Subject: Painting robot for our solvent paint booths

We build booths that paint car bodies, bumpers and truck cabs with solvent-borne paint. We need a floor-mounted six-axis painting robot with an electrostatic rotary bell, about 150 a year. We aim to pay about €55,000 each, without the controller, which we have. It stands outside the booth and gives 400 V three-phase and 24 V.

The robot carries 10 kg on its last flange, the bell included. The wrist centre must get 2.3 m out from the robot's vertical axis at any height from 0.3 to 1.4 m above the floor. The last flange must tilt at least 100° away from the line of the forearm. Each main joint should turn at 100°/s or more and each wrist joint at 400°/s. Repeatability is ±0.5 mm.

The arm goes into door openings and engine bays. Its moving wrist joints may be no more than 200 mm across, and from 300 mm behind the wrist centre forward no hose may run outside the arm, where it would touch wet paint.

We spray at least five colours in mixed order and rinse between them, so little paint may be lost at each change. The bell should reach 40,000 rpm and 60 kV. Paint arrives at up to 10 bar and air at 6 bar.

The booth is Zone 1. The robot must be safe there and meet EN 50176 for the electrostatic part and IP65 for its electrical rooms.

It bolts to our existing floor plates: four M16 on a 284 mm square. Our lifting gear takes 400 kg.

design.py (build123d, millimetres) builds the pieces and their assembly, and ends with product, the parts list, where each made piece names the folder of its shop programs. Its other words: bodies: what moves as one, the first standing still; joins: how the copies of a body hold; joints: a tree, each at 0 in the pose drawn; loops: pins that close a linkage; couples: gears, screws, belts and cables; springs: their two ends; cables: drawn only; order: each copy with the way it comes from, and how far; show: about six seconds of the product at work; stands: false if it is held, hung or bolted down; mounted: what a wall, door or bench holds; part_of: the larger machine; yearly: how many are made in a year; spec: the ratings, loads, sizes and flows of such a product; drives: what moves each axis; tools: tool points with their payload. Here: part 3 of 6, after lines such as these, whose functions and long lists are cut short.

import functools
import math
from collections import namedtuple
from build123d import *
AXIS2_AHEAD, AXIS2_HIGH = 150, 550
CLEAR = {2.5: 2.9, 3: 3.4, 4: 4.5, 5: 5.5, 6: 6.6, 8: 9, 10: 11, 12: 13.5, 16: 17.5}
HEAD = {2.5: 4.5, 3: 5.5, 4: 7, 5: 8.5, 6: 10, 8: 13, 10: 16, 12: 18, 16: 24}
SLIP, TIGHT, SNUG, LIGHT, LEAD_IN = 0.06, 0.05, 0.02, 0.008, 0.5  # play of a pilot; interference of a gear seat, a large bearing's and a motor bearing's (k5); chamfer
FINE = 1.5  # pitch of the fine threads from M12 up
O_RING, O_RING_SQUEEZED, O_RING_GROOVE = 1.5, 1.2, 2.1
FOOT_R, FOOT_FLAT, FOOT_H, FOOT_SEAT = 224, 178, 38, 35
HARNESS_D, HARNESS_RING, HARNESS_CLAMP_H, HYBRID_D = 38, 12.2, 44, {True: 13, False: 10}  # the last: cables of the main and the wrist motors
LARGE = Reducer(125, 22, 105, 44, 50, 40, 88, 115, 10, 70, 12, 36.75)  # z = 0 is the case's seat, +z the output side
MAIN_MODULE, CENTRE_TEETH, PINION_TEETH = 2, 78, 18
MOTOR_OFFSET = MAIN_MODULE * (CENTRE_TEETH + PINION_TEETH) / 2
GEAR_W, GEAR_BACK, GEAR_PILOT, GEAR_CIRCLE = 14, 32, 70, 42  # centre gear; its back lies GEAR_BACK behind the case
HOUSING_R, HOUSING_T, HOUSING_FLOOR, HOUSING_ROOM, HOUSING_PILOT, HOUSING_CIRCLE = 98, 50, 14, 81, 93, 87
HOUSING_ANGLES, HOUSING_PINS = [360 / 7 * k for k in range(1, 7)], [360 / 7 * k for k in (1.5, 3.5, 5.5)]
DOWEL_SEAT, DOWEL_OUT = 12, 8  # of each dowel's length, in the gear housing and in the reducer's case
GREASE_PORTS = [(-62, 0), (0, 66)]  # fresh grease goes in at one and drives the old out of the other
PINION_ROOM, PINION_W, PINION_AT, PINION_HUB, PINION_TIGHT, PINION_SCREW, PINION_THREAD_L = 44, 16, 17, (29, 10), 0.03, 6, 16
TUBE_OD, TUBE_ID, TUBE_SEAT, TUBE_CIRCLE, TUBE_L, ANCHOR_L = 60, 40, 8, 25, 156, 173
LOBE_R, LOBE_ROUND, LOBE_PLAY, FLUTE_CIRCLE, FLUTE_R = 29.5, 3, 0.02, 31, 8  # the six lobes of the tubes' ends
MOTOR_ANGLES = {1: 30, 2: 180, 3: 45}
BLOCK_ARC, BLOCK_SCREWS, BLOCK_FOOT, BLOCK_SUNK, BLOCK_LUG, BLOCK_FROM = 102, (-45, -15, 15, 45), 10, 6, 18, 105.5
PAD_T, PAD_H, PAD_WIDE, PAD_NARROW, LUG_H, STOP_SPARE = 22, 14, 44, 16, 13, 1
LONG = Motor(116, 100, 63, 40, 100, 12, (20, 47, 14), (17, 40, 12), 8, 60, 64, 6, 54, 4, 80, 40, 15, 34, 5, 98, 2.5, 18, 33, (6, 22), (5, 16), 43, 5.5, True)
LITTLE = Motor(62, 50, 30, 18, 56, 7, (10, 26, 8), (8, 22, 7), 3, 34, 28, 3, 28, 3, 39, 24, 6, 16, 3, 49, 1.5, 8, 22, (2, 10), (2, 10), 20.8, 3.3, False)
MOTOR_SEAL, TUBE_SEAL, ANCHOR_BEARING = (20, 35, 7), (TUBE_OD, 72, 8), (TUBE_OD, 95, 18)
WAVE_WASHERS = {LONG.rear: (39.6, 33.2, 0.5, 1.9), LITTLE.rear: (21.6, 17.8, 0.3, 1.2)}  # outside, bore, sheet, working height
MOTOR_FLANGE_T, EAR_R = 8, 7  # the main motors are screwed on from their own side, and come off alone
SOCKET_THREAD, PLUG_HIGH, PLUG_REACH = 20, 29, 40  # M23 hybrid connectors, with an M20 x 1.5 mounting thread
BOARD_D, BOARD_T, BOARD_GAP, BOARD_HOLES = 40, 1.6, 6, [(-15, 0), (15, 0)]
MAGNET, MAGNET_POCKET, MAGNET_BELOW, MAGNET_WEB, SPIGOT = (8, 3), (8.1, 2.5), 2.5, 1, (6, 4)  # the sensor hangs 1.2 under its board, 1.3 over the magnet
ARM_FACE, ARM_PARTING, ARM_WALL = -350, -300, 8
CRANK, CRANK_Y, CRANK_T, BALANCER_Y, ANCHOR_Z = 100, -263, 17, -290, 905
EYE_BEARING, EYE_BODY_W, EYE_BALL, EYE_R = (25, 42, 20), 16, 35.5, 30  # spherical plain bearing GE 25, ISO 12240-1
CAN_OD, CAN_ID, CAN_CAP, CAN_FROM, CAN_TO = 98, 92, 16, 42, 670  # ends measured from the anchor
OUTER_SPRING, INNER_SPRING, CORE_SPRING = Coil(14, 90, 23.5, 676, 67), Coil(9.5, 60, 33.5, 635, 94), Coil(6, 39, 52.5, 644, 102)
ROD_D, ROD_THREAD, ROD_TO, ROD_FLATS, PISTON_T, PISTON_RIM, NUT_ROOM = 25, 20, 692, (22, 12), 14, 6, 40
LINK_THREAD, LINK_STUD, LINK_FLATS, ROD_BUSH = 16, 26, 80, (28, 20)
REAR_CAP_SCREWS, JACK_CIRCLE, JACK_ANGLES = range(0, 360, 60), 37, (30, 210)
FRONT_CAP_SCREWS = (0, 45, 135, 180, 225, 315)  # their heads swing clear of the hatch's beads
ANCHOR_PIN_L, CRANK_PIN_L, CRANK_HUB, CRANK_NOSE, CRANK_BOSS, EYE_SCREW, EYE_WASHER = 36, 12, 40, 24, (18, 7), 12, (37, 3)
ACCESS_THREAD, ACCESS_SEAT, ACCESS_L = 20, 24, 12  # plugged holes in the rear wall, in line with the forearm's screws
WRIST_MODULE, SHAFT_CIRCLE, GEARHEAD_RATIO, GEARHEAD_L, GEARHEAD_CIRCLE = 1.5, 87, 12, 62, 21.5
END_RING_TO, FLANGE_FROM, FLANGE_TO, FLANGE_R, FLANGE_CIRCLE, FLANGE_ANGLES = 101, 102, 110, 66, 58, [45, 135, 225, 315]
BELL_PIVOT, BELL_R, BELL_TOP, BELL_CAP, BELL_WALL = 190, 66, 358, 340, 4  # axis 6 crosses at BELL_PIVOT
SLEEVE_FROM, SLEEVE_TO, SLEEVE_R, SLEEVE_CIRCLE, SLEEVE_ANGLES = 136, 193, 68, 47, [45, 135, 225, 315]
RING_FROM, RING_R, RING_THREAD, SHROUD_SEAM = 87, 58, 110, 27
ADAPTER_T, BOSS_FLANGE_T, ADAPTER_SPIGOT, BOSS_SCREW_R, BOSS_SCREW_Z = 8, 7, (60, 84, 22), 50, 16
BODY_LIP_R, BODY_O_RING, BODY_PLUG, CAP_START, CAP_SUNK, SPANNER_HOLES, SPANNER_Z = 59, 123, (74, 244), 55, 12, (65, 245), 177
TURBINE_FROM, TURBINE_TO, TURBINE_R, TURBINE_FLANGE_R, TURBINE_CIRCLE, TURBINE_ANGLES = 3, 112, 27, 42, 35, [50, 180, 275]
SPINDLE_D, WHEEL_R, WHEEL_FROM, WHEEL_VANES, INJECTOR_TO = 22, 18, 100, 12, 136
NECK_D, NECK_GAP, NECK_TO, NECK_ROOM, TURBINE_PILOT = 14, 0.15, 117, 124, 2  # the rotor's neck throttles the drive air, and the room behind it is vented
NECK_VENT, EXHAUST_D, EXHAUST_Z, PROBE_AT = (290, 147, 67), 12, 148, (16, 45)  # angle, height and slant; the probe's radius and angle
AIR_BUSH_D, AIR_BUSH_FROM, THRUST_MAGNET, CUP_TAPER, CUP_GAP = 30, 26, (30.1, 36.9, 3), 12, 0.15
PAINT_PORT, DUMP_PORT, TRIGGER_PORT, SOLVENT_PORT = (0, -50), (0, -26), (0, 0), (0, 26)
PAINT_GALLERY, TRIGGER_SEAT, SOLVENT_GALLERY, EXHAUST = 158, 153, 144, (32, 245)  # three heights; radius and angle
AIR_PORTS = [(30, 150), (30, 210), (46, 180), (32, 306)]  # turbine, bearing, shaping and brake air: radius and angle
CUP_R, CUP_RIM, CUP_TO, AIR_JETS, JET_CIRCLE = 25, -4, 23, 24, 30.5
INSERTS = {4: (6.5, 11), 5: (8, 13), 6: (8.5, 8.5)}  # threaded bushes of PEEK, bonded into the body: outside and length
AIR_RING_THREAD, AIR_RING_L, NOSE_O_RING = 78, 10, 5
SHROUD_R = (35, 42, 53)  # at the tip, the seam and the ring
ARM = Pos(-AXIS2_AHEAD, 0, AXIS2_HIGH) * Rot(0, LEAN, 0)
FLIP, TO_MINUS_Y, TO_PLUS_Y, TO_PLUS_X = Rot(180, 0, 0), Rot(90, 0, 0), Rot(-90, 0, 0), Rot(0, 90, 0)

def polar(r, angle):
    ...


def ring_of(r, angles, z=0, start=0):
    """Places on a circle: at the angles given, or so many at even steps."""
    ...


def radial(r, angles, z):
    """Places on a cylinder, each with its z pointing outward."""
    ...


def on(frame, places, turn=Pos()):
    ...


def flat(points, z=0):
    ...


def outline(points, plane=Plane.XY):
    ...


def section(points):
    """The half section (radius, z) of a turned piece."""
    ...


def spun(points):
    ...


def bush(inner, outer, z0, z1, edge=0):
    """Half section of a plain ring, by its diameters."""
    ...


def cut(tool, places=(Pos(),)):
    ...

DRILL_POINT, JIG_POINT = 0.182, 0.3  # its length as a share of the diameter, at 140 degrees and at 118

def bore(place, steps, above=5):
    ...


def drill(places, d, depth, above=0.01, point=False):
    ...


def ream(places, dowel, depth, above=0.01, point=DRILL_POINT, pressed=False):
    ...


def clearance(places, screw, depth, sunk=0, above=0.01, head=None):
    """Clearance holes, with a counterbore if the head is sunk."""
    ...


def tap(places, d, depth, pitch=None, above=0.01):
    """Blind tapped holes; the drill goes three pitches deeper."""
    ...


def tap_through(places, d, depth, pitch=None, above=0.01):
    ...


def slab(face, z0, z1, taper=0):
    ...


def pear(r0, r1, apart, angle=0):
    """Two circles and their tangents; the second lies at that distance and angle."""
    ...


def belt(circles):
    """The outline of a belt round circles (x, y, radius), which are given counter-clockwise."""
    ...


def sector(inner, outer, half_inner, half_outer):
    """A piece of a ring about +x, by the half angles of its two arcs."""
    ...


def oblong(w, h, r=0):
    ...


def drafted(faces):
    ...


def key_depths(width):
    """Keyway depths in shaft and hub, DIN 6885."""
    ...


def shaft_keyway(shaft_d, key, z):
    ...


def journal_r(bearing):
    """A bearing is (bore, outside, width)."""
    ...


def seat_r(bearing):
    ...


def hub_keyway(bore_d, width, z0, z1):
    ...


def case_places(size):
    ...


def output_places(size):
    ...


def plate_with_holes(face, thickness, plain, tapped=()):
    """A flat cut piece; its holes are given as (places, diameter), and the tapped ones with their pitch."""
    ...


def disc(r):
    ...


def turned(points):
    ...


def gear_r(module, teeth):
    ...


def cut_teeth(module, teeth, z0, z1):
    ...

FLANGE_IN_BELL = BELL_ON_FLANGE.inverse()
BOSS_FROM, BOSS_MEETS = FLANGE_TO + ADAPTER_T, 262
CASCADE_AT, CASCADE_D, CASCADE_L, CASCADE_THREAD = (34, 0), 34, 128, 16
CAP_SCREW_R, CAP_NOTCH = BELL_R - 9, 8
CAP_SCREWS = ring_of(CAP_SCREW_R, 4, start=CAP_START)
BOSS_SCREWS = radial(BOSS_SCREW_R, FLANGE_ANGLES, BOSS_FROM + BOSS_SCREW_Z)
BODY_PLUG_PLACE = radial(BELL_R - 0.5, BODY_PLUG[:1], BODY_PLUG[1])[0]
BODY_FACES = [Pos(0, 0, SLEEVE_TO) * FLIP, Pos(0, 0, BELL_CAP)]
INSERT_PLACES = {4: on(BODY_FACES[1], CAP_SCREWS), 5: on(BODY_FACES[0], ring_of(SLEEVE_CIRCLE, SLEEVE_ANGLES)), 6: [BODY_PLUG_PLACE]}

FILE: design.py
def make_atomizer_body():
    """A coat seals its pores and an O-ring each end; nothing in it is of metal, so that nothing takes a charge."""
    start = FLANGE_IN_BELL * Pos(0, 0, BOSS_FROM + BOSS_FLANGE_T - 1)
    end = Pos(-25, 0, BOSS_MEETS) * Rot(0, -90, 0) * FLIP * Rot(0, 0, 180)
    octagon = lambda across, wide, flat_w: outline([(across, -flat_w), (across, flat_w), (flat_w, wide), (-flat_w, wide), (-across, flat_w), (-across, -flat_w), (-flat_w, -wide), (flat_w, -wide)])
    wall_r, (_, spigot_d, spigot_l), ring_d = BELL_R - BELL_WALL, ADAPTER_SPIGOT, BODY_O_RING + O_RING
    with BuildPart() as body:
        revolve(section([(0, SLEEVE_TO), (BELL_R, SLEEVE_TO, 0.8), (BELL_R, BELL_CAP, 0.8), (0, BELL_CAP)]), Axis.Z)
        add(drafted([start * octagon(54, 54, 19), end * octagon(66, 58, 24)]))  # the faceted boss
        add(FLANGE_IN_BELL * spun(bush(0, 2 * FLANGE_R - 4, BOSS_FROM, BOSS_FROM + BOSS_FLANGE_T, 1)))
        cut(spun([(0, SLEEVE_TO), (BODY_LIP_R, SLEEVE_TO), (BODY_LIP_R, SLEEVE_TO + 5), (wall_r, SLEEVE_TO + 8), (wall_r, BELL_CAP - 8), (BODY_LIP_R, BELL_CAP - 5), (BODY_LIP_R, BELL_CAP), (0, BELL_CAP)]))
        with Locations(*ring_of(SLEEVE_CIRCLE + 5, SLEEVE_ANGLES, SLEEVE_TO + 10)):
            Cylinder(11.5, 20)
        with Locations(*on(Pos(0, 0, BELL_CAP - 9), CAP_SCREWS)):
            Cylinder(7.5, 18)
        add(BODY_PLUG_PLACE * slab(disc(8), -10, -2))
        cut(slab(disc(6), 0, 1), [BODY_PLUG_PLACE])
        cut(drafted([FLANGE_IN_BELL * Pos(0, 0, BOSS_FROM + spigot_l) * octagon(36, 36, 15), end * octagon(53, 52, 15)]))  # duct for the hoses
        cut(slab(disc(spigot_d / 2 + 0.1), BOSS_FROM - 1, BOSS_FROM + spigot_l + 0.5), [FLANGE_IN_BELL])
        cut(spun([(0, 16), (5.8, 16), (5.8, 0), (5.6, 0), (2.7, -2.9), (2.7, -9), (0, -9)]), on(FLANGE_IN_BELL, BOSS_SCREWS))
        cut(spun(bush(ring_d - O_RING_GROOVE, ring_d + O_RING_GROOVE, -O_RING_SQUEEZED, 1)), BODY_FACES)
        for thread, (outside, length) in INSERTS.items():
            drill(INSERT_PLACES[thread], outside + 0.2, length + 0.2)
    return body.part


def atomizer_cap_section():
    return [(0, BELL_TOP - 5), (48, BELL_TOP - 5), (48, BELL_CAP), (BELL_R, BELL_CAP, 0.8), (BELL_R, BELL_TOP, -3), (0, BELL_TOP)]


def make_atomizer_cap():
    with BuildPart() as cap:
        revolve(section(atomizer_cap_section()), Axis.Z)
        with BuildSketch(Plane.XY.offset(BELL_TOP)), PolarLocations(BELL_R, len(CAP_SCREWS), CAP_START):
            SlotCenterToCenter(2 * (BELL_R - CAP_SCREW_R), CAP_NOTCH)
        extrude(amount=-CAP_SUNK, mode=Mode.SUBTRACT)
        clearance(on(Pos(0, 0, BELL_TOP - CAP_SUNK), CAP_SCREWS), 4, BELL_TOP - BELL_CAP - CAP_SUNK + 1)
    return cap.part


def manifold_section():
    """A rim on its front face centres the turbine."""
    r, neck, pilot, rim = RING_THREAD / 2, NECK_D / 2 + NECK_GAP, TURBINE_FLANGE_R + SLIP / 2, SHROUD_R[2] - 2.8
    return [(0, NECK_ROOM), (neck, NECK_ROOM), (neck, TURBINE_TO), (pilot, TURBINE_TO), (pilot, TURBINE_TO - TURBINE_PILOT, 0.3), (rim, TURBINE_TO - TURBINE_PILOT, 0.3), (rim, TURBINE_TO),
            (r, TURBINE_TO, 1.2), (r, SLEEVE_FROM - 4), (r - 1.5, SLEEVE_FROM - 4), (r - 1.5, SLEEVE_FROM), (SLEEVE_R, SLEEVE_FROM, 4), (SLEEVE_R, SLEEVE_TO, 1), (0, SLEEVE_TO)]


MANIFOLD_GRIP = 38
INJECTOR_SEAT, PROBE = Pos(0, 0, NECK_ROOM) * FLIP, Pos(*polar(*PROBE_AT), SLEEVE_TO)
EXHAUST_PORT = radial(SLEEVE_R, EXHAUST[1:], EXHAUST_Z)[0]
VENT = Rot(0, 0, NECK_VENT[0]) * Pos(SLEEVE_R, 0, NECK_VENT[1]) * Rot(0, NECK_VENT[2], 0)
PLUG_PLACES = radial(SLEEVE_R, [270], PAINT_GALLERY) + radial(SLEEVE_R, [90], SOLVENT_GALLERY)
BEARING_O_RING = Pos(*polar(*AIR_PORTS[1]), TURBINE_TO) * FLIP


def air_places(z):
    return [Pos(*polar(*port), z) for port in AIR_PORTS]


def make_manifold():
    """The black sleeve. The paint's gallery passes the dump valve and ends at the trigger valve, whose seat leads to the injector;
    the solvent that washes the cup joins behind that seat. The four airs go straight through; the exhaust leaves by the far side."""
    height, front = SLEEVE_TO - TURBINE_TO, Pos(0, 0, TURBINE_TO)
    with BuildPart() as manifold:
        revolve(section(manifold_section()), Axis.Z)
        clearance(on(front, ring_of(SLEEVE_CIRCLE, SLEEVE_ANGLES), FLIP), 5, height + 1, sunk=height - MANIFOLD_GRIP, above=TURBINE_PILOT + 0.4, head=11)
        tap(on(front, ring_of(TURBINE_CIRCLE, TURBINE_ANGLES), FLIP), 4, 11)
        tap([INJECTOR_SEAT], INJECTOR_OD, INJECTOR_TO - NECK_ROOM + 1, pitch=INJECTOR_PITCH)
        drill([INJECTOR_SEAT], INJECTOR_FEED, TRIGGER_SEAT - NECK_ROOM + 1)
        tap(flat([DUMP_PORT, TRIGGER_PORT, SOLVENT_PORT], SLEEVE_TO), 12, 26.5, pitch=1.5)
        drill(flat([TRIGGER_PORT], SLEEVE_TO), 8.5, SLEEVE_TO - TRIGGER_SEAT, point=True)  # its cone is the needle's seat
        drill(flat([PAINT_PORT, DUMP_PORT], SLEEVE_TO), 4.8, SLEEVE_TO - PAINT_GALLERY)
        drill(flat([SOLVENT_PORT], SLEEVE_TO), 4.8, SLEEVE_TO - SOLVENT_GALLERY)
        drill(PLUG_PLACES, 5, SLEEVE_R, point=True)
        tap(PLUG_PLACES, 6, 14, above=1)
        drill([*air_places(SLEEVE_TO), Pos(*CASCADE_AT, SLEEVE_TO)], 7.5, height + 1)
        drill([air_places(TURBINE_TO)[2] * FLIP], 11, 0, above=TURBINE_PILOT + 0.4)  # the shaping air's way through the rim
        drill([Pos(*polar(*EXHAUST), TURBINE_TO) * FLIP], EXHAUST_D, EXHAUST_Z - TURBINE_TO + 5, point=True)
        drill([EXHAUST_PORT], EXHAUST_D, SLEEVE_R - EXHAUST[0], above=1, point=True)
        drill([VENT], 6, SLEEVE_R - 1, above=2, point=True)
        drill([PROBE], 7, height + 1)
        tap([PROBE], 8, 14, pitch=1)
        drill(radial(SLEEVE_R, SPANNER_HOLES, SPANNER_Z), 6, 5, above=1)
        tap([*air_places(SLEEVE_TO), Pos(*PAINT_PORT, SLEEVE_TO)], 10, 22, pitch=1)
        tap([Pos(*CASCADE_AT, SLEEVE_TO)], CASCADE_THREAD, 2 * CASCADE_THREAD + 2.5, pitch=1.5)
        drill([BEARING_O_RING], 12, O_RING_SQUEEZED)
    return manifold.part


def shroud_ring_section():
    r = RING_THREAD / 2
    return [(SHROUD_R[2] + 0.1, RING_FROM), (RING_R, RING_FROM, 2.5), (RING_R, SLEEVE_FROM - 0.5, 0.5), (r, SLEEVE_FROM - 0.5), (r, TURBINE_TO - 2), (r + 0.4, TURBINE_TO - 2),
            (r + 0.4, TURBINE_TO - 7), (r - 0.6, TURBINE_TO - 7), (r - 0.6, RING_FROM + 5), (SHROUD_R[2] + 0.1, RING_FROM + 5)]


def make_shroud_ring():
    return turned(shroud_ring_section())


def shroud_section():
    (_, seam, top), r, end = SHROUD_R, AIR_RING_THREAD / 2, SHROUD_SEAM + AIR_RING_L
    return [(r, SHROUD_SEAM), (seam, SHROUD_SEAM), (top, RING_FROM - 12, -60), (top, RING_FROM + 5), (top + 1, RING_FROM + 5), (top + 1, TURBINE_TO, 0.5), (top - 2.5, TURBINE_TO),
            (top - 2.5, RING_FROM - 6), (r + 0.6, end + 2), (r + 0.6, end), (r, end)]


def make_shroud():
    return turned(shroud_section())


def air_ring_section():
    """It screws into the shroud, and closes the room for the shaping air on the turbine's O-ring."""
    (tip, seam, _), r, end = SHROUD_R, AIR_RING_THREAD / 2, SHROUD_SEAM + AIR_RING_L
    return [(TURBINE_R + 0.15, 0, LEAD_IN), (tip, 0, 1), (tip, 4), (seam, SHROUD_SEAM), (r - 0.8, SHROUD_SEAM), (r - 0.8, SHROUD_SEAM + 2), (r, SHROUD_SEAM + 2), (r, end, 0.7), (r - 2.5, end),
            (r - 2.5, SHROUD_SEAM - 4), (JET_CIRCLE + 2.5, 10), (TURBINE_R + 0.15, 10, 0.8)]


def make_air_ring():
    with BuildPart() as ring:
        revolve(section(air_ring_section()), Axis.Z)
        drill(on(Pos(), ring_of(JET_CIRCLE, AIR_JETS), FLIP), 1.5, 11)  # shaping air jets
    return ring.part


MAGNET_FLOOR = WHEEL_FROM - THRUST_MAGNET[2] - 0.3


def turbine_section():
    seat, floor, z = AIR_BUSH_D / 2 + SLIP / 2, TURBINE_R + 0.15 - O_RING_SQUEEZED, NOSE_O_RING
    return [(23.5, TURBINE_FROM), (TURBINE_R, TURBINE_FROM, LEAD_IN), (TURBINE_R, z), (floor, z), (floor, z + O_RING_GROOVE), (TURBINE_R, z + O_RING_GROOVE), (TURBINE_R, TURBINE_TO - 16),
            (TURBINE_FLANGE_R, TURBINE_TO - 16, LEAD_IN), (TURBINE_FLANGE_R, TURBINE_TO, LEAD_IN), (WHEEL_R + 0.5, TURBINE_TO), (WHEEL_R + 0.5, MAGNET_FLOOR), (seat, MAGNET_FLOOR, LEAD_IN),
            (seat, AIR_BUSH_FROM), (13, AIR_BUSH_FROM), (13, AIR_BUSH_FROM - 2), (23.5, AIR_BUSH_FROM - 2)]


def turbine_slots():
    """The nozzle, from the turbine air's port along the wheel's rim, the brake's the other way round, and the way to the exhaust; each with its width."""
    nozzles = [(polar(r, angle), polar(WHEEL_R - 2, angle + turn), width) for (r, angle), turn, width in ((AIR_PORTS[0], -50, 4), (AIR_PORTS[3], 50, 3))]
    return [*nozzles, (polar(WHEEL_R - 2, EXHAUST[1]), polar(*EXHAUST), EXHAUST_D)]


BEARING_AIR = Rot(0, 0, AIR_PORTS[1][1]) * Pos(AIR_PORTS[1][0], 0, TURBINE_TO) * Rot(0, 24, 0)


def make_turbine_housing():  # nozzle, and seat of the air bearing
    with BuildPart() as housing:
        revolve(section(turbine_section()), Axis.Z)
        clearance(ring_of(TURBINE_CIRCLE, TURBINE_ANGLES, TURBINE_TO), 4, 17)
        with BuildSketch(Plane.XY.offset(TURBINE_TO)):
            for a, b, width in turbine_slots():
                SlotCenterPoint(((a[0] + b[0]) / 2, (a[1] + b[1]) / 2), b, width)
        extrude(amount=-5, mode=Mode.SUBTRACT)
        drill([BEARING_AIR], 3.8, 45, above=2)
    return housing.part


def taper_r(z):
    """The cone on which a magnet draws the cup tight."""
    return 8 - (CUP_TO - z) * math.tan(math.radians(CUP_TAPER))


def spindle_section():
    top = TURBINE_TO - 0.4
    return [(4.25, 15), (taper_r(15), 15), (taper_r(CUP_TO), CUP_TO), (SPINDLE_D / 2, CUP_TO, 0.3), (SPINDLE_D / 2, WHEEL_FROM + 0.03), (WHEEL_R, WHEEL_FROM + 0.03), (WHEEL_R, top),
            (NECK_D / 2, top), (NECK_D / 2, NECK_TO, 0.3), (4.25, NECK_TO)]


def make_turbine_rotor():  # it and the cup are each balanced to G 1 before they are fitted; the probe counts its buckets
    with BuildPart() as rotor:
        revolve(section(spindle_section()), Axis.Z)
        drill(ring_of(WHEEL_R - 1, WHEEL_VANES, TURBINE_TO), 6.2, 7)  # buckets
    return rotor.part


def cup_section():
    top = CUP_TO - CUP_GAP
    return [(CUP_R - 0.5, CUP_RIM), (CUP_R, CUP_RIM), (CUP_R, CUP_RIM + 2), (13, 14), (13, top, 0.3), (11, top), (11, top - 3), (taper_r(top - 3), top - 3), (taper_r(14), 14), (4.5, 14), (4.5, 8), (8, 8)]


def make_bell_cup():  # 50 cup
    return turned(cup_section())


DISTRIBUTOR_TO, DISTRIBUTOR_BORE = 13.5, (6.6, 9.5)
DISTRIBUTOR_D, DISTRIBUTOR_KNURL = 9 + TIGHT, 3  # knurled, as it is pressed in where paint and solvent run


def distributor_section():
    return [(0, 1.5), (9, 1.5, 0.5), (9, 3.5), (5.5, 3.5), (5.5, 8), (DISTRIBUTOR_D / 2, 8), (DISTRIBUTOR_D / 2, DISTRIBUTOR_TO, 0.3), (0, DISTRIBUTOR_TO)]


def make_distributor():  # spreads the paint over the cup
    with BuildPart() as distributor:
        revolve(section(distributor_section()), Axis.Z)
        drill([Pos(0, 0, DISTRIBUTOR_TO)], *DISTRIBUTOR_BORE)
        drill(radial(5.5, [0, 90, 180, 270], 6), 2.2, 3.5, above=1)
    return distributor.part


INJECTOR_FROM, INJECTOR_ID, INJECTOR_OD, INJECTOR_PITCH = 9, 3, 6, 0.75
INJECTOR_NOSE, INJECTOR_FEED, INJECTOR_END = 5, 4, 139.5  # its nose, the passage that this seats round, and the seat's height


def injector_section(bore_d=INJECTOR_ID):
    """A tube that screws into the manifold until its nose seals on the cone of the hole's floor; its tip is turned down to run clear in the distributor."""
    nose, cone = INJECTOR_NOSE / 2, DRILL_POINT * (INJECTOR_NOSE - INJECTOR_FEED)
    return [(bore_d / 2, INJECTOR_FROM), (2.2, INJECTOR_FROM), (2.2, INJECTOR_FROM + 6), (INJECTOR_OD / 2, INJECTOR_FROM + 8), (INJECTOR_OD / 2, INJECTOR_TO - LEAD_IN), (nose, INJECTOR_TO),
            (nose, INJECTOR_END - cone), (INJECTOR_FEED / 2, INJECTOR_END), (bore_d / 2, INJECTOR_END)]


def make_injector():
    return turned(injector_section())


# ================================================================ main drives; z = 0 is the rear face of the reducer's case
def centre_gear_section():
    tip, z0, z1 = gear_r(MAIN_MODULE, CENTRE_TEETH), -GEAR_BACK, GEAR_W - GEAR_BACK
    return [(GEAR_PILOT / 2 + 0.01, z0, LEAD_IN), (tip, z0), (tip, z1), (GEAR_PILOT / 2 + 0.01, z1, LEAD_IN)]


def gear_screw_places(z):
    return ring_of(GEAR_CIRCLE, 6, z)


def make_centre_gear():
    with BuildPart() as gear:
        revolve(section(centre_gear_section()), Axis.Z)
        cut_teeth(MAIN_MODULE, CENTRE_TEETH, -GEAR_BACK, GEAR_W - GEAR_BACK)
        clearance(on(Pos(), gear_screw_places(-GEAR_BACK), FLIP), 5, GEAR_W + 1, sunk=5.5)
    return gear.part


def motor_pinion_section():
    """It is pressed on over its whole length; the key is a reserve."""
    tip, (hub_d, hub_l) = gear_r(MAIN_MODULE, PINION_TEETH), PINION_HUB
    return [(LONG.nose / 2, 0, LEAD_IN), (tip, 0), (tip, PINION_W), (hub_d / 2, PINION_W), (hub_d / 2, PINION_W + hub_l, LEAD_IN), (LONG.nose / 2, PINION_W + hub_l, 0.3)]


def make_motor_pinion():
    with BuildPart() as pinion:
        revolve(section(motor_pinion_section()), Axis.Z)
        cut_teeth(MAIN_MODULE, PINION_TEETH, 0, PINION_W)
        hub_keyway(LONG.nose, LONG.nose_key[0], -1, PINION_W + PINION_HUB[1] + 1)
    return pinion.part


HOUSING_RIM = 3
MOTOR_ON_HOUSING = Pos(MOTOR_OFFSET, 0, -HOUSING_T) * FLIP
HOUSING_STEPS = [(2 * HOUSING_PILOT + SLIP, HOUSING_RIM, LEAD_IN), (2 * HOUSING_ROOM, HOUSING_RIM + HOUSING_T - HOUSING_FLOOR, 0),
                 (TUBE_ID, HOUSING_RIM + HOUSING_T + 1, 0)]
PINION_STEPS = [(LONG.pilot + SLIP, 4, LEAD_IN), (48, PINION_ROOM, 0)]
TUBE_SCREWS, TUBE_FLOOR = range(0, 360, 60), HOUSING_FLOOR - TUBE_SEAT - HOUSING_T


def housing_outline():
    return pear(HOUSING_R, LONG.od / 2, MOTOR_OFFSET)


def housing_floor_outline():
    """With the two outer ears for the motor's screws."""
    x, y = polar(LONG.face_circle, 45)
    return belt([(0, 0, HOUSING_R), (MOTOR_OFFSET + x, -y, EAR_R), (MOTOR_OFFSET, 0, LONG.od / 2), (MOTOR_OFFSET + x, y, EAR_R)])


@functools.cache
def lobes(play=0):
    """The profile that carries a tube's torque: a lobe round each of its screws. On axis 2 that is the balancer's, and it is set in retaining compound."""
    with BuildSketch() as profile:
        with Locations(Rot(0, 0, 30)):
            Circle(LOBE_R + play)
        with PolarLocations(FLUTE_CIRCLE, 6, start_angle=30):
            Circle(FLUTE_R - play, mode=Mode.SUBTRACT)
        fillet(profile.vertices(), LOBE_ROUND + play)
    return profile.sketch.face()


def face_places(motor):
    return ring_of(motor.face_circle, 4, start=45)


def make_gear_housing():
    with BuildPart() as housing:
        extrude(Pos(0, 0, -HOUSING_T) * housing_floor_outline(), HOUSING_FLOOR, dir=(0, 0, 1))
        extrude(Pos(0, 0, -HOUSING_T) * housing_outline(), HOUSING_T + HOUSING_RIM, dir=(0, 0, 1))
        bore(Pos(0, 0, HOUSING_RIM), HOUSING_STEPS)
        cut(slab(lobes(LOBE_PLAY), TUBE_FLOOR, 0))
        bore(MOTOR_ON_HOUSING, PINION_STEPS)
        back = Pos(0, 0, -HOUSING_T)
        clearance(on(back, ring_of(HOUSING_CIRCLE, HOUSING_ANGLES), FLIP), 5, HOUSING_T + 1, sunk=10)
        tap_through(on(MOTOR_ON_HOUSING, face_places(LONG)), LONG.face_screw, HOUSING_FLOOR + 0.5)
        clearance(on(back, ring_of(TUBE_CIRCLE, TUBE_SCREWS), FLIP), 6, HOUSING_FLOOR - TUBE_SEAT + 0.5)
        # Screwed to its own reducer on the bench, the housing is drilled and reamed together with the case, from the motor's side, and the two are marked as a pair.
        drill(on(back, ring_of(HOUSING_CIRCLE, HOUSING_PINS), FLIP), CLEAR[6], HOUSING_T - DOWEL_SEAT, point=True)  # the reamer's way
        ream(on(Pos(), ring_of(HOUSING_CIRCLE, HOUSING_PINS, -DOWEL_SEAT), FLIP), 6, DOWEL_SEAT + DOWEL_OUT + 1, pressed=True)  # on axis 2 these dowels carry the balancer's torque
        tap_through(on(back, flat(GREASE_PORTS), FLIP), 8, HOUSING_FLOOR + 0.5)
    return housing.part


def tube_section(length):
    return [(TUBE_ID / 2, 0, 1), (journal_r(ANCHOR_BEARING), 0, 1), (journal_r(ANCHOR_BEARING), length, 1), (TUBE_ID / 2, length, 1)]


LOBE_L = TUBE_SEAT + 0.5
TUBE_ENDS = {TUBE_L: [FLIP], ANCHOR_L: [FLIP, Pos(0, 0, ANCHOR_L)]}


def make_centre_tube(length):
    """Carries the cables through a reducer; the one of axis 2 also holds the balancer's crank still."""
    with BuildPart() as tube:
        revolve(section(tube_section(length)), Axis.Z)
        for end in TUBE_ENDS[length]:
            cut(slab(disc(TUBE_OD) - lobes(), -LOBE_L, 1), [end])
            tap(on(end, ring_of(TUBE_CIRCLE, TUBE_SCREWS)), 6, 16)
    return tube.part


def stop_block_outline(pad_w):
    """It hugs the reducer's case; where the joint has room, a table under the buffers reaches past the flange."""
    with BuildSketch() as foot:
        add(sector(LARGE.body_r + 0.5, LARGE.flange_r + 0.5, BLOCK_ARC / 2, BLOCK_ARC / 2))
        if BLOCK_FROM + pad_w > LARGE.flange_r:
            add(Pos(BLOCK_FROM + pad_w / 2, 0) * oblong(pad_w, BLOCK_LUG + 2 * PAD_T))
            fillet([v for v in foot.vertices() if LARGE.case_circle < v.X < LARGE.flange_r and abs(v.Y) > BLOCK_LUG], 7)
    return foot.sketch.face()


def stop_lug_outline(pad_w):
    return Pos(BLOCK_FROM + pad_w / 2, 0) * oblong(pad_w, BLOCK_LUG)


def make_stop_block(pad_w):
    with BuildPart() as block:
        extrude(stop_block_outline(pad_w), BLOCK_FOOT, dir=(0, 0, 1))
        extrude(stop_lug_outline(pad_w), BLOCK_FOOT + PAD_H, dir=(0, 0, 1))
        clearance(ring_of(LARGE.case_circle, BLOCK_SCREWS, BLOCK_FOOT), LARGE.case_screw, BLOCK_FOOT + 1, sunk=BLOCK_SUNK)
    return block.part


# ================================================================ servo motors; z = 0 is the mounting face, the shaft points to -z
Stations = namedtuple("Stations", "stack_from stack_to end brake shaft_end board top")


def stations(m):
    stack_from = m.lip + m.front[2] + 2 + m.overhang
    end = stack_from + m.stack + m.overhang + 5
    brake = end + m.rear[2] + 2
    board = brake + m.brake_l + BOARD_GAP
    return Stations(stack_from, stack_from + m.stack, end, brake, board - MAGNET_BELOW - MAGNET[1] - MAGNET_WEB, board, board + 18)


def motor_housing_section(m):
    at, seat, wall = stations(m), m.lip + m.front[2], (m.front[1] - LIGHT) / 2
    mouth = [(15.5, m.lip), (15.5, 4), (17.5, 4), (17.5, -3, LEAD_IN)] if m.sealed else [(m.front[1] / 2 - 2, m.lip), (m.front[1] / 2 - 2, -3)]
    flange = [(m.face_circle + EAR_R + 0.5, 0), (m.face_circle + EAR_R + 0.5, MOTOR_FLANGE_T), (m.od / 2, MOTOR_FLANGE_T)] if m.sealed else [(m.od / 2, 0, LEAD_IN)]
    return [(m.pilot / 2, -3, LEAD_IN), (m.pilot / 2, 0), *flange, (m.od / 2, at.end, 0.3), (m.stator / 2 + 0.02, at.end, LEAD_IN), (m.stator / 2 + 0.02, at.stack_from),
            (m.stator / 2 - 1.5, at.stack_from), (m.stator / 2 - 1.5, seat), (wall, seat, LEAD_IN), (wall, m.lip), *mouth]


def tie_places(m, z):
    return ring_of(m.tie_circle, 4, z)


def motor_flange_outline(m):
    return belt([circle for angle in range(45, 360, 90) for circle in ((0, 0, m.od / 2), (*polar(m.face_circle, angle), EAR_R))])


def make_motor_housing(m):
    with BuildPart() as housing:
        revolve(section(motor_housing_section(m)), Axis.Z)
        if m.sealed:
            cut(slab(disc(m.od) - motor_flange_outline(m), -1, MOTOR_FLANGE_T))
            clearance(on(Pos(), face_places(m), FLIP), m.face_screw, MOTOR_FLANGE_T + 1)
        else:
            tap(on(Pos(), face_places(m), FLIP), m.face_screw, 1.8 * m.face_screw + 1)
        tap(tie_places(m, stations(m).end), m.tie_screw, 2.5 * m.tie_screw + 0.5)
    return housing.part


def from_end(m):
    """The same stations measured from the housing's end: shield and cap fit any length of stack."""
    return Stations(*(z - stations(m).end for z in stations(m)))


def motor_shield_section(m):
    at = from_end(m)
    stop, spigot, inner = at.end - 3 + m.rear[2] + WAVE_WASHERS[m.rear][3], m.stator / 2 - 0.01, m.cap_d / 2 - m.cap_wall - 0.05
    seat = m.rear[1] / 2 + 0.015  # the rear bearing slides here, against a wave washer
    return [(seat, at.end - 3, LEAD_IN), (spigot, at.end - 3, LEAD_IN), (spigot, at.end), (m.od / 2, at.end, 0.3), (m.od / 2, at.brake - 2, 0.3), (inner, at.brake - 2), (inner, at.brake, 0.3),
            (m.rear[1] / 2 - 3, at.brake), (m.rear[1] / 2 - 3, stop), (seat, stop)]


def brake_places(m, z):
    return ring_of(m.brake_circle, 3, z, start=90)


LEAD_ANGLE = 45


def make_motor_shield(m):
    at = from_end(m)
    with BuildPart() as shield:
        revolve(section(motor_shield_section(m)), Axis.Z)
        clearance(tie_places(m, at.brake - 2), m.tie_screw, at.brake - at.end)
        tap_through(brake_places(m, at.brake), m.brake_screw, at.brake - at.end + 3.5)
        drill(ring_of(m.lead_at, [LEAD_ANGLE], at.brake), m.lead_d, at.brake - at.end + 4)  # for the stator's leads
    return shield.part


CAP_FLANGE = 4


def motor_cap_section(m):
    at, inner = from_end(m), m.cap_d / 2 - m.cap_wall
    z0 = at.brake - 2
    return [(inner, z0, 0.3), (m.od / 2, z0, 0.3), (m.od / 2, z0 + CAP_FLANGE, 0.3), (m.cap_d / 2, z0 + CAP_FLANGE), (m.cap_d / 2, at.top, 1.5), (SOCKET_THREAD / 2, at.top), (SOCKET_THREAD / 2, at.top - 5), (inner, at.top - 5)]


def make_motor_cap(m):
    with BuildPart() as cap:
        revolve(section(motor_cap_section(m)), Axis.Z)
        clearance(tie_places(m, from_end(m).brake - 2 + CAP_FLANGE), m.tie_screw, CAP_FLANGE + 1)
    return cap.part


def nose_d(m):
    return m.nose + PINION_TIGHT if m.sealed else m.nose - 0.01


def motor_shaft_section(m):
    """A main motor's shaft ends flush with its pinion; the far end is a spigot for the magnet's holder."""
    at, nose, seat, brake_r = stations(m), nose_d(m) / 2, m.lip + m.front[2], m.brake_bore / 2 - 0.01
    step = PINION_HUB[1] - PINION_AT if m.sealed else -1
    rear, rotor, front_r, rear_r = at.end - 3, m.rotor_bore / 2 - 0.015, (m.front[0] + LIGHT) / 2, (m.rear[0] + LIGHT) / 2
    shoulder = [(brake_r, at.shaft_end - SPIGOT[1], 0.3), (SPIGOT[0] / 2 - 0.01, at.shaft_end - SPIGOT[1])] * (m.brake_bore > SPIGOT[0])
    return [(0, -m.nose_l), (nose, -m.nose_l, LEAD_IN), (nose, step), (front_r, step, 0.3), (front_r, seat), (m.front[0] / 2 + 2, seat), (m.front[0] / 2 + 2, at.stack_from - 4),
            (rotor + 2, at.stack_from - 4), (rotor + 2, at.stack_from), (rotor, at.stack_from), (rotor, at.stack_to, LEAD_IN), (m.rear[0] / 2 + 2, at.stack_to), (m.rear[0] / 2 + 2, rear),
            (rear_r, rear), (rear_r, rear + m.rear[2], 0.3), (brake_r, rear + m.rear[2]), *shoulder, (SPIGOT[0] / 2 - 0.01, at.shaft_end, 0.3), (0, at.shaft_end)]


def key_heights(m):
    return -m.nose_l + 1.2 + m.nose_key[1] / 2, stations(m).brake + 2 + m.brake_key[1] / 2


def make_motor_shaft(m):
    with BuildPart() as shaft:
        revolve(section(motor_shaft_section(m)), Axis.Z)
        for d, key, z in zip((m.nose, m.brake_bore), (m.nose_key, m.brake_key), key_heights(m)):
            shaft_keyway(d, key, z)
        if m.sealed:
            tap([Pos(0, 0, -m.nose_l) * FLIP], PINION_SCREW, PINION_THREAD_L)
    return shaft.part


def magnet_holder_section():
    """Centres the magnet on the shaft, and keeps it off the steel; z = 0 is the shaft's end."""
    return bush(SPIGOT[0], MAGNET[0] + 2.5, -SPIGOT[1], MAGNET_WEB + MAGNET_POCKET[1])


def make_magnet_holder():
    with BuildPart() as holder:
        revolve(section(magnet_holder_section()), Axis.Z)
        drill([Pos(0, 0, MAGNET_WEB + MAGNET_POCKET[1])], *MAGNET_POCKET)
    return holder.part


def make_encoder_board():
    return plate_with_holes(disc(BOARD_D / 2), BOARD_T, [(flat(BOARD_HOLES), 2.7)])


# ================================================================ balancer; z runs from its anchor to the crank pin of the upright arm
# To close it, a draw bolt in the rod's thread pulls the springs against the front cap, so that the rear cap goes on unloaded.
# To hook it up or let it down, two M8 jack screws in the rear cap push on the piston and take the springs' load off the pins.
CRANK_PIN = Vector(-AXIS2_AHEAD, BALANCER_Y, AXIS2_HIGH + CRANK)
ANCHOR_PIN = (ARM * Pos(0, BALANCER_Y, ANCHOR_Z)).position
SPAN = ANCHOR_Z - CRANK
DRAWN = (CRANK_PIN - ANCHOR_PIN).length - SPAN
CAN = Pos(ANCHOR_PIN) * Rot(0, math.degrees(math.atan2((CRANK_PIN - ANCHOR_PIN).X, (CRANK_PIN - ANCHOR_PIN).Z)), 0)
ROD = CAN * Pos(0, 0, DRAWN)
SPRING_TO = CAN_TO - CAN_CAP
NUT_SEAT, ROD_SHOULDER = INNER_SPRING.seat - PISTON_T, CORE_SPRING.seat
CRANK_TURN = MOTOR_ANGLES[2] - 90  # of the tube's lobes against the crank

def crank_outline():
    return pear(CRANK_HUB, CRANK_NOSE, CRANK)


def make_crank():
    boss_r, boss_h = CRANK_BOSS
    with BuildPart() as crank:
        extrude(crank_outline(), CRANK_T, dir=(0, 0, 1))
        extrude(Pos(CRANK, 0) * disc(boss_r), boss_h, dir=(0, 0, -1))
        bore(Pos(0, 0, CRANK_T), [(TUBE_ID, CRANK_T - TUBE_SEAT + 0.5, 0)])
        cut(slab(lobes(LOBE_PLAY), -1, TUBE_SEAT), [Rot(0, 0, CRANK_TURN)])
        clearance(ring_of(TUBE_CIRCLE, 6, CRANK_T, CRANK_TURN), 6, CRANK_T - TUBE_SEAT + 0.5)
        bore(Pos(CRANK, 0, CRANK_T), [(EYE_BEARING[0] - SNUG, CRANK_PIN_L, LEAD_IN)])
        tap_through([Pos(CRANK, 0, -boss_h) * FLIP], EYE_SCREW, CRANK_T + boss_h - CRANK_PIN_L + 0.5)
    return crank.part


def crank_pin_section():
    """Pressed into the crank; the screw through it clamps the eye's inner ring to the crank's face, which takes most of the bending."""
    return bush(CLEAR[EYE_SCREW], EYE_BEARING[0], -CRANK_PIN_L, EYE_BEARING[2] - 0.5, LEAD_IN)


def make_crank_pin():
    return turned(crank_pin_section())


def anchor_pin_section():
    """Of one diameter, without a shoulder to crack at."""
    return bush(0, EYE_BEARING[0], -ANCHOR_PIN_L, EYE_BEARING[2] - 0.5, LEAD_IN)


ANCHOR_THREAD_L = 16


def make_anchor_pin():
    with BuildPart() as pin:
        revolve(section(anchor_pin_section()), Axis.Z)
        tap([Pos(0, 0, EYE_BEARING[2] - 0.5)], EYE_SCREW, ANCHOR_THREAD_L)
    return pin.part


REAR_CAP_PLACES, FRONT_CAP_PLACES = radial(CAN_OD / 2, REAR_CAP_SCREWS, CAN_FROM + CAN_CAP / 2), radial(CAN_OD / 2, FRONT_CAP_SCREWS, CAN_TO - CAN_CAP / 2)


def make_spring_tube():
    with BuildPart() as tube:
        revolve(section(bush(CAN_ID, CAN_OD, CAN_FROM, CAN_TO)), Axis.Z)
        clearance(REAR_CAP_PLACES + FRONT_CAP_PLACES, 8, 5)
    return tube.part


def flats(across, z0, z1):
    cut(slab(oblong(3 * EYE_R, EYE_R), z0, z1), flat([(0, side * (across + EYE_R) / 2) for side in (-1, 1)]))


def eye_seat(z):
    bore(Pos(0, EYE_BODY_W / 2, z) * TO_PLUS_Y, [(2 * seat_r(EYE_BEARING), EYE_BODY_W + 0.5, LEAD_IN)])


CAP_BACK = CAN_FROM - 6


def rear_cap_section():
    r = CAN_ID / 2 - 0.15
    return [(0, -EYE_R), (EYE_R, -EYE_R, 2 - EYE_R), (EYE_R, CAP_BACK, -1.5), (CAN_OD / 2, CAP_BACK, 1), (CAN_OD / 2, CAN_FROM), (r, CAN_FROM), (r, CAN_FROM + CAN_CAP, 1), (0, CAN_FROM + CAN_CAP)]


def make_rear_cap():
    with BuildPart() as cap:
        revolve(section(rear_cap_section()), Axis.Z)
        flats(EYE_BODY_W, -EYE_R - 1, CAP_BACK - 2)
        eye_seat(0)
        tap(REAR_CAP_PLACES, 8, 14)
        tap_through(ring_of(JACK_CIRCLE, JACK_ANGLES, CAN_FROM + CAN_CAP), 8, CAN_FROM + CAN_CAP - CAP_BACK + 0.5)
    return cap.part


def front_cap_section():
    r, bush_r = CAN_ID / 2 - 0.15, ROD_BUSH[0] / 2
    return [(bush_r, SPRING_TO, LEAD_IN), (r, SPRING_TO, 1), (r, CAN_TO), (CAN_OD / 2, CAN_TO), (CAN_OD / 2, CAN_TO + 4, 1), (bush_r, CAN_TO + 4, LEAD_IN)]


def make_front_cap():
    with BuildPart() as cap:
        revolve(section(front_cap_section()), Axis.Z)
        tap(FRONT_CAP_PLACES, 8, 14)
    return cap.part


def piston_section():
    """A step for each spring. It screws onto the rod, and a thin nut locks it from inside its skirt."""
    r, rim, back = ROD_THREAD / 2, CAN_ID / 2 - 0.3, OUTER_SPRING.seat - PISTON_RIM
    skirt, pilot = (spring.od / 2 - spring.wire - 0.5 for spring in (OUTER_SPRING, INNER_SPRING))
    return [(r, NUT_SEAT), (NUT_ROOM / 2, NUT_SEAT), (NUT_ROOM / 2, back, LEAD_IN), (rim, back, 1), (rim, OUTER_SPRING.seat, 1), (skirt, OUTER_SPRING.seat), (skirt, INNER_SPRING.seat, LEAD_IN),
            (pilot, INNER_SPRING.seat), (pilot, ROD_SHOULDER, 1.5), (r + 0.3, ROD_SHOULDER), (r + 0.3, ROD_SHOULDER - 5), (r, ROD_SHOULDER - 5)]


def make_spring_seat():
    return turned(piston_section())


ROD_FROM, ROD_FLATS_TO, ROD_MOUTH = NUT_SEAT - 12, ROD_TO - 3, (LINK_THREAD + 1, 4)


def rod_section():
    r = ROD_THREAD / 2
    return [(0, ROD_FROM), (r, ROD_FROM, 1.2), (r, ROD_SHOULDER), (ROD_D / 2, ROD_SHOULDER), (ROD_D / 2, ROD_TO, LEAD_IN), (0, ROD_TO)]


def make_spring_rod():
    """A spanner on its flats turns it onto the link's stud, and preloads that to 45 kN against the shoulder."""
    with BuildPart() as rod:
        revolve(section(rod_section()), Axis.Z)
        tap([Pos(0, 0, ROD_TO)], LINK_THREAD, LINK_STUD + 1, FINE)
        drill([Pos(0, 0, ROD_TO)], *ROD_MOUTH)  # over the run-out of the stud's thread
        flats(ROD_FLATS[0], ROD_FLATS_TO - ROD_FLATS[1], ROD_FLATS_TO)
    return rod.part


def link_section():
    stud, neck = LINK_THREAD / 2, SPAN - EYE_R - 10
    return [(0, ROD_TO - LINK_STUD), (stud, ROD_TO - LINK_STUD, 1), (stud, ROD_TO, -0.5), (ROD_D / 2, ROD_TO, LEAD_IN), (ROD_D / 2, neck, -20), (EYE_R, SPAN - 8, -20),
            (EYE_R, SPAN + EYE_R, 2 - EYE_R), (0, SPAN + EYE_R)]


def make_spring_link():
    with BuildPart() as link:
        revolve(section(link_section()), Axis.Z)
        flats(EYE_BODY_W, SPAN - LINK_FLATS, SPAN + EYE_R + 1)
        eye_seat(SPAN)
    return link.part


def fitted_length(spring):
    return SPRING_TO - spring.seat - DRAWN


def make_balancing_spring(spring):
    return turned(bush(spring.od - 2 * spring.wire, spring.od, 0, fitted_length(spring)))


# ================================================================ bought parts
def hexagon(across, z0, z1):
    with BuildPart() as prism:
        with BuildSketch(Plane.XY.offset(z0)):
            RegularPolygon(across / 2, 6, major_radius=False)
        extrude(amount=z1 - z0)
    return prism.part


def shank(d, length):
    return [(0, -length), (d / 2, -length, min(0.12 * d, 0.6))]


def socketed(points, key, top, depth):
    with BuildPart() as screw:
        revolve(section(points), Axis.Z)
        cut(hexagon(key, top - depth, top + 1))
    return screw.part


def make_cap_screw(d, length, low=False):
    key, h = {2.5: 2, 3: 2.5, 4: 3, 5: 4, 6: 5, 8: 6, 10: 8, 12: 10, 16: 14}[d], 0.6 * d if low else d
    return socketed([*shank(d, length), (d / 2, 0), (HEAD[d] / 2, 0), (HEAD[d] / 2, h, 0.09 * d), (0, h)], key, h, 0.55 * h)


def make_button_screw(d, length):
    r, h = {2.5: 2.35}.get(d, 0.875 * d), 0.55 * d
    return socketed([*shank(d, length), (d / 2, 0), (r, 0), (r, 0.15 * h), (0.85 * r, 0.55 * h), (0.42 * r, h), (0, h)], 0.6 * d, h, 0.6 * h)


def make_sunk_screw(d, length):
    return socketed([*shank(d, length), (d / 2, -0.62 * d), (1.12 * d, 0), (0, 0)], 0.62 * d, 0, 0.45 * d)


def make_set_screw(d, length):
    return socketed([*shank(d, length), (d / 2, 0), (0, 0)], d / 2, 0, 0.5 * d)


def make_floor_bolt():
    return make_cap_screw(16, FOOT_SEAT)


def make_tapping_screw(d, length):
    return socketed([(0, -length), (0.5, -length), (d / 2, 0.8 * d - length), (d / 2, 0), (0.95 * d, 0), (0.95 * d, 0.48 * d), (0.63 * d, 0.83 * d), (0, 0.83 * d)], 0.5 * d, 0.83 * d, 0.45 * d)


def make_screw_plug():  # DIN 908
    return socketed([*shank(ACCESS_THREAD, ACCESS_L - 2), (ACCESS_THREAD / 2, 0), (ACCESS_SEAT / 2 - 0.25, 0), (ACCESS_SEAT / 2 - 0.25, 4, 0.5), (0, 4)], 10, 4, 7)


def make_hexagon_bolt(d, length):
    with BuildPart() as bolt:
        revolve(section([*shank(d, length), (d / 2, 0), (0, 0)]), Axis.Z)
        across, height = {8: (13, 5.3), 10: (16, 6.4)}[d]
        add(hexagon(across, 0, height))
    return bolt.part


def make_nut(d, across, height):
    with BuildPart() as nut:
        add(hexagon(across, 0, height))
        Cylinder(d / 2, 3 * height, mode=Mode.SUBTRACT)
    return nut.part


def make_o_ring(bore_d):
    with BuildPart() as ring:
        Torus((bore_d + O_RING) / 2, O_RING / 2)
    return ring.part


def make_wave_washer(m):
    outer, inner, sheet, height = WAVE_WASHERS[m.rear]
    wave = lambda d: Edge.make_spline([(*polar(d / 2, a), (height + 0.2 - sheet) / 2 * (1 + math.cos(math.radians(3 * a)))) for a in range(0, 360, 10)], periodic=True)
    with BuildPart() as washer:
        extrude(Face.make_surface_from_curves(wave(inner), wave(outer)), sheet, dir=(0, 0, 1))
    return washer.part


def lead_bush_bore(m):
    return m.lead_d - (1 if m.sealed else 0.8)


def make_lead_bush(m):
    return make_ring(lead_bush_bore(m), m.lead_d - 0.05, from_end(m).brake + 3)


LINER_LENGTHS = {"Cable liner": TUBE_L + 10, "Anchor liner": ANCHOR_L + 19}  # 2 past each end of the bore


def make_cable_liner(length):
    return turned(bush(HARNESS_D, TUBE_ID - 0.1, 0, length, 0.3))


def make_harness_clip():
    reach = ARM_PARTING - ARM_FACE - ARM_WALL
    with BuildPart() as clip:
        Box(28, 28, 3, align=(Align.CENTER, Align.CENTER, Align.MIN))
        Box(10, 12, reach - HARNESS_D / 2 - 0.5, align=(Align.CENTER, Align.CENTER, Align.MIN))
        add(Pos(0, 0, reach) * TO_PLUS_Y * spun(bush(HARNESS_D, HARNESS_D + 4, -6, 6, 0.5)))
    return clip.part


def make_harness_clamp():
    with BuildPart() as clamp:
        Cylinder(8, HARNESS_CLAMP_H - HARNESS_D / 2 - 1, align=(Align.CENTER, Align.CENTER, Align.MIN))
        add(Pos(0, 0, HARNESS_CLAMP_H) * TO_PLUS_Y * spun(bush(HARNESS_D, HARNESS_D + 8, -10, 10, 1)))
        drill([FLIP], 8, 12)
    return clamp.part


def make_air_bush():
    """Porous; the air comes from the groove round it, and out through its bore and its upper end."""
    r, big = SPINDLE_D / 2 + 0.015, AIR_BUSH_D / 2
    return turned([(r, AIR_BUSH_FROM, 0.3), (big, AIR_BUSH_FROM, LEAD_IN), (big, AIR_BUSH_FROM + 7), (big - 1, AIR_BUSH_FROM + 7), (big - 1, WHEEL_FROM - 10), (big, WHEEL_FROM - 10), (big, WHEEL_FROM), (r, WHEEL_FROM, 0.3)])


def make_ring(inner, outer, height):
    return turned(bush(inner, outer, 0, height))


def make_insert(thread):
    outside, length = INSERTS[thread]
    return turned(bush(thread, outside, -length - 0.2, -0.2, 0.2))


def make_dowel(d, length):
    return turned(bush(0, d, 0, length, 0.1 * d))


def make_spring_pin(d, length):
    with BuildPart() as pin:
        revolve(section(bush(0.6 * d, d, 0, length, 0.3)), Axis.Z)
        cut(slab(oblong(d, 0.12 * d), 0, length), [Pos(d / 2, 0)])
    return pin.part


def make_key(width, length):
    with BuildPart() as key:
        with BuildSketch():
            SlotOverall(length, width)
        extrude(amount=width)
    return key.part


def raceway(r, width):
    return [(r, 0.35 * width), (r - 0.1 * width, 0.5 * width), (r, 0.65 * width)]


def make_inner_ring(bore_d, outer_d, width):
    race = bore_d / 2 + 0.16 * (outer_d - bore_d)
    return turned([(bore_d / 2, 0, 0.3), (race, 0), *raceway(race, width), (race, width), (bore_d / 2, width, 0.3)])


def make_outer_ring(bore_d, outer_d, width):
    """With its balls or rollers, cage and shields."""
    race, wall = bore_d / 2 + 0.16 * (outer_d - bore_d) + 0.02, outer_d / 2 - 0.16 * (outer_d - bore_d)
    return turned([(race, 0.6), (wall, 0.6), (wall, 0), (outer_d / 2, 0, 0.3), (outer_d / 2, width, 0.3), (wall, width), (wall, width - 0.6), (race, width - 0.6), *raceway(race, width)[::-1]])


def make_shaft_seal(shaft_d, outer_d, width):
    r, big = shaft_d / 2, outer_d / 2
    return turned([(r + 1.5, 0), (big, 0, 0.5), (big, width, 0.5), (big - 2, width), (big - 2, 2), (r + 3, 2), (r + 3, width - 1), (r + 1.5, width - 1), (r, 0.7 * width), (r + 1.5, 2)])


def make_bore_circlip(inner, outer, thickness):
    with BuildPart() as clip:
        revolve(Rot(0, 0, 12) * section(bush(inner, outer, 0, thickness)), Axis.Z, 336)
    return clip.part


def make_shaft_circlip():  # DIN 471, 20 x 1.2
    with BuildPart() as clip:
        with BuildSketch():
            with Locations((0, 0.5)):
                Circle(11.6)
            with Locations((-3.8, -5.7), (3.8, -5.7)):
                Rectangle(4, 13.5, align=(Align.CENTER, Align.MAX))
            Circle(13.5, mode=Mode.INTERSECT)
            Circle(9.5, mode=Mode.SUBTRACT)
            Rectangle(3.6, 17.5, align=(Align.CENTER, Align.MAX), mode=Mode.SUBTRACT)
        extrude(amount=1.2)
    return clip.part


def make_standoff(d, across, height, stud_l):
    with BuildPart() as standoff:
        add(hexagon(across, 0, height))
        revolve(section([*shank(d, stud_l), (d / 2, 0), (0, 0)]), Axis.Z)
        drill([Pos(0, 0, height)], d, height - 1)
    return standoff.part


def make_reducer_case(size):
    """Housing with the pin ring, the main bearings' outer races and the lip seal."""
    r, rear = size.output_r + 0.3, -size.rear
    lip = [(HOUSING_ROOM, rear + 12), (HOUSING_ROOM, rear)] if r > HOUSING_ROOM else [(r, rear + 12), (HOUSING_ROOM, rear + 12), (HOUSING_ROOM, rear)]
    back = [(HOUSING_PILOT, rear, LEAD_IN), (HOUSING_PILOT, rear + 5), (size.body_r, rear + 5, 1)] if size.body_r > HOUSING_PILOT else [(HOUSING_PILOT, rear, LEAD_IN)]
    with BuildPart() as case:
        revolve(section([*back, (size.body_r, 0), (size.flange_r, 0, 0.5), (size.flange_r, size.flange_t, 0.5), (size.body_r, size.flange_t), (size.body_r, size.front, 1), (r, size.front),
                         *[(r, rear + 12)] * (r > HOUSING_ROOM), *lip]), Axis.Z)
        clearance(on(Pos(0, 0, size.flange_t), case_places(size)), size.case_screw, size.flange_t + 0.5)
        drill(on(Pos(0, 0, rear), ring_of(HOUSING_CIRCLE, HOUSING_PINS), FLIP), 6.02, 11)  # bought at 5, reamed together with the gear housing, then eased to a push fit
        drill(on(Pos(0, 0, rear), ring_of(HOUSING_CIRCLE, HOUSING_ANGLES), FLIP), 5, 11)
    return case.part


def make_reducer_output(size):
    """Carrier with its crankshafts, cycloid discs and the three spur gears on its back."""
    rear, back_r = -size.rear, min(size.output_r, HOUSING_ROOM - 1) - 0.5
    with BuildPart() as carrier:
        revolve(section([(38, rear), (back_r, rear), (back_r, rear + 12.3), (size.output_r, rear + 12.3), (size.output_r, size.face, 1), (38, size.face),
                         (38, 20), (42, 20), (42, 10), (38, 10)]), Axis.Z)
        with Locations(*ring_of(58.2, 3, rear)):
            add(spun([(0, -9.5), (6, -9.5), (6, -8.5), (20, -8.5), (20, -1), (9, -1), (9, 0), (0, 0)]))
        drill(on(Pos(0, 0, size.face), output_places(size)), 10, 17)
    return carrier.part


def make_reducer_input(size):
    face = -size.rear + GEAR_W - GEAR_BACK
    with BuildPart() as shaft:
        revolve(section([(31, face - 4), (GEAR_PILOT / 2, face - 4, LEAD_IN), (GEAR_PILOT / 2, face), (48, face), (48, face + 8), (37.95, face + 8),
                         (37.95, 10.05), (41.95, 10.05), (41.95, 19.95), (37.95, 19.95), (37.95, size.front), (31, size.front)]), Axis.Z)
        drill(on(Pos(), gear_screw_places(face), FLIP), 5, 8.5)
    return shaft.part


def make_stop_pad(pad_w):
    with BuildPart() as pad:
        Box(pad_w, PAD_T, PAD_H, align=(Align.CENTER, Align.CENTER, Align.MIN))
    return pad.part


def make_stator(m):
    """Laminations and end windings."""
    r0, r1, w0, w1, h = m.gap_d / 2, m.stator / 2, m.gap_d / 2 + 1, m.stator / 2 - 2.5, m.overhang
    return turned([(r0, 0), (w0, 0), (w0, -h, 2), (w1, -h, 2), (w1, 0), (r1, 0), (r1, m.stack), (w1, m.stack), (w1, m.stack + h, 2), (w0, m.stack + h, 2), (w0, m.stack), (r0, m.stack)])


def make_rotor(m):
    r = m.gap_d / 2 - 0.6
    with BuildPart() as rotor:
        revolve(section(bush(m.rotor_bore, 2 * r, 0, m.stack)), Axis.Z)
        with Locations((0, 0, m.stack / 2)), PolarLocations(r, 8):
            Box(4, 1, m.stack, mode=Mode.SUBTRACT)  # between the magnets
    return rotor.part


def brake_hub(m):
    return m.brake_bore / 2 + key_depths(m.brake_key[0])[1] + 2.5, m.brake_circle - 0.8 * m.brake_screw - 1


def make_brake_body(m):
    hub, plate = brake_hub(m)
    with BuildPart() as brake:
        revolve(section([(hub + 0.3, 0), (m.brake_d / 2, 0), (m.brake_d / 2, m.brake_l, 0.5), (hub + 0.3, m.brake_l), (hub + 0.3, 8.1), (plate + 0.5, 8.1), (plate + 0.5, 3), (hub + 0.3, 3)]), Axis.Z)
        clearance(brake_places(m, m.brake_l), m.brake_screw, m.brake_l + 1)
        drill(flat(BOARD_HOLES, m.brake_l), 2.5, 6)
    return brake.part


def make_brake_disc(m):
    hub, plate = brake_hub(m)
    with BuildPart() as rotor:
        revolve(section([(m.brake_bore / 2, 1), (hub, 1), (hub, 3.05), (plate, 3.05), (plate, 8.05), (hub, 8.05), (hub, m.brake_key[1] + 4), (m.brake_bore / 2, m.brake_key[1] + 4)]), Axis.Z)
        hub_keyway(m.brake_bore, m.brake_key[0], 0, m.brake_l)
    return rotor.part


def make_motor_socket():
    r = SOCKET_THREAD / 2
    return turned([(0, -5), (r, -5), (r, 0), (13, 0), (13, 4), (11.5, 4), (11.5, 18), (9.5, 18), (9.5, 6), (0, 6)])


def make_motor_plug():
    with BuildPart() as plug:
        revolve(section([(11.5, 6), (14, 6, 0.5), (14, 21), (12.5, 22), (12.5, PLUG_HIGH + 11, 3), (0, PLUG_HIGH + 11), (0, 18), (11.5, 18)]), Axis.Z)
        add(Pos(0, 0, PLUG_HIGH) * TO_PLUS_X * spun(bush(0, 20, 0, PLUG_REACH, 1)))
    return plug.part


def make_gearhead_case():
    with BuildPart() as case:
        revolve(section([(LITTLE.pilot / 2 + 0.03, 0), (LITTLE.od / 2, 0), (LITTLE.od / 2, -7, 0.5), (25, -7), (25, -GEARHEAD_L, 0.5), (17.5, -GEARHEAD_L), (17.5, -GEARHEAD_L - 3, 0.5), (7.55, -GEARHEAD_L - 3),
                         (7.55, -GEARHEAD_L + 10), (17, -GEARHEAD_L + 10), (17, -26), (10.05, -26), (10.05, -3.5), (LITTLE.pilot / 2 + 0.03, -3.5)]), Axis.Z)
        clearance(face_places(LITTLE), 3, 7.5)
        drill(on(Pos(0, 0, -GEARHEAD_L), ring_of(GEARHEAD_CIRCLE, 4, start=45), FLIP), 4, 8)
    return case.part


def make_gearhead_input():
    with BuildPart() as sun:
        revolve(section([(4, -4), (10, -4), (10, -26.1), (12, -26.1), (12, -29), (0, -29), (0, -23), (4, -23)]), Axis.Z)
        hub_keyway(LITTLE.nose, LITTLE.nose_key[0], -23, 0)
    return sun.part
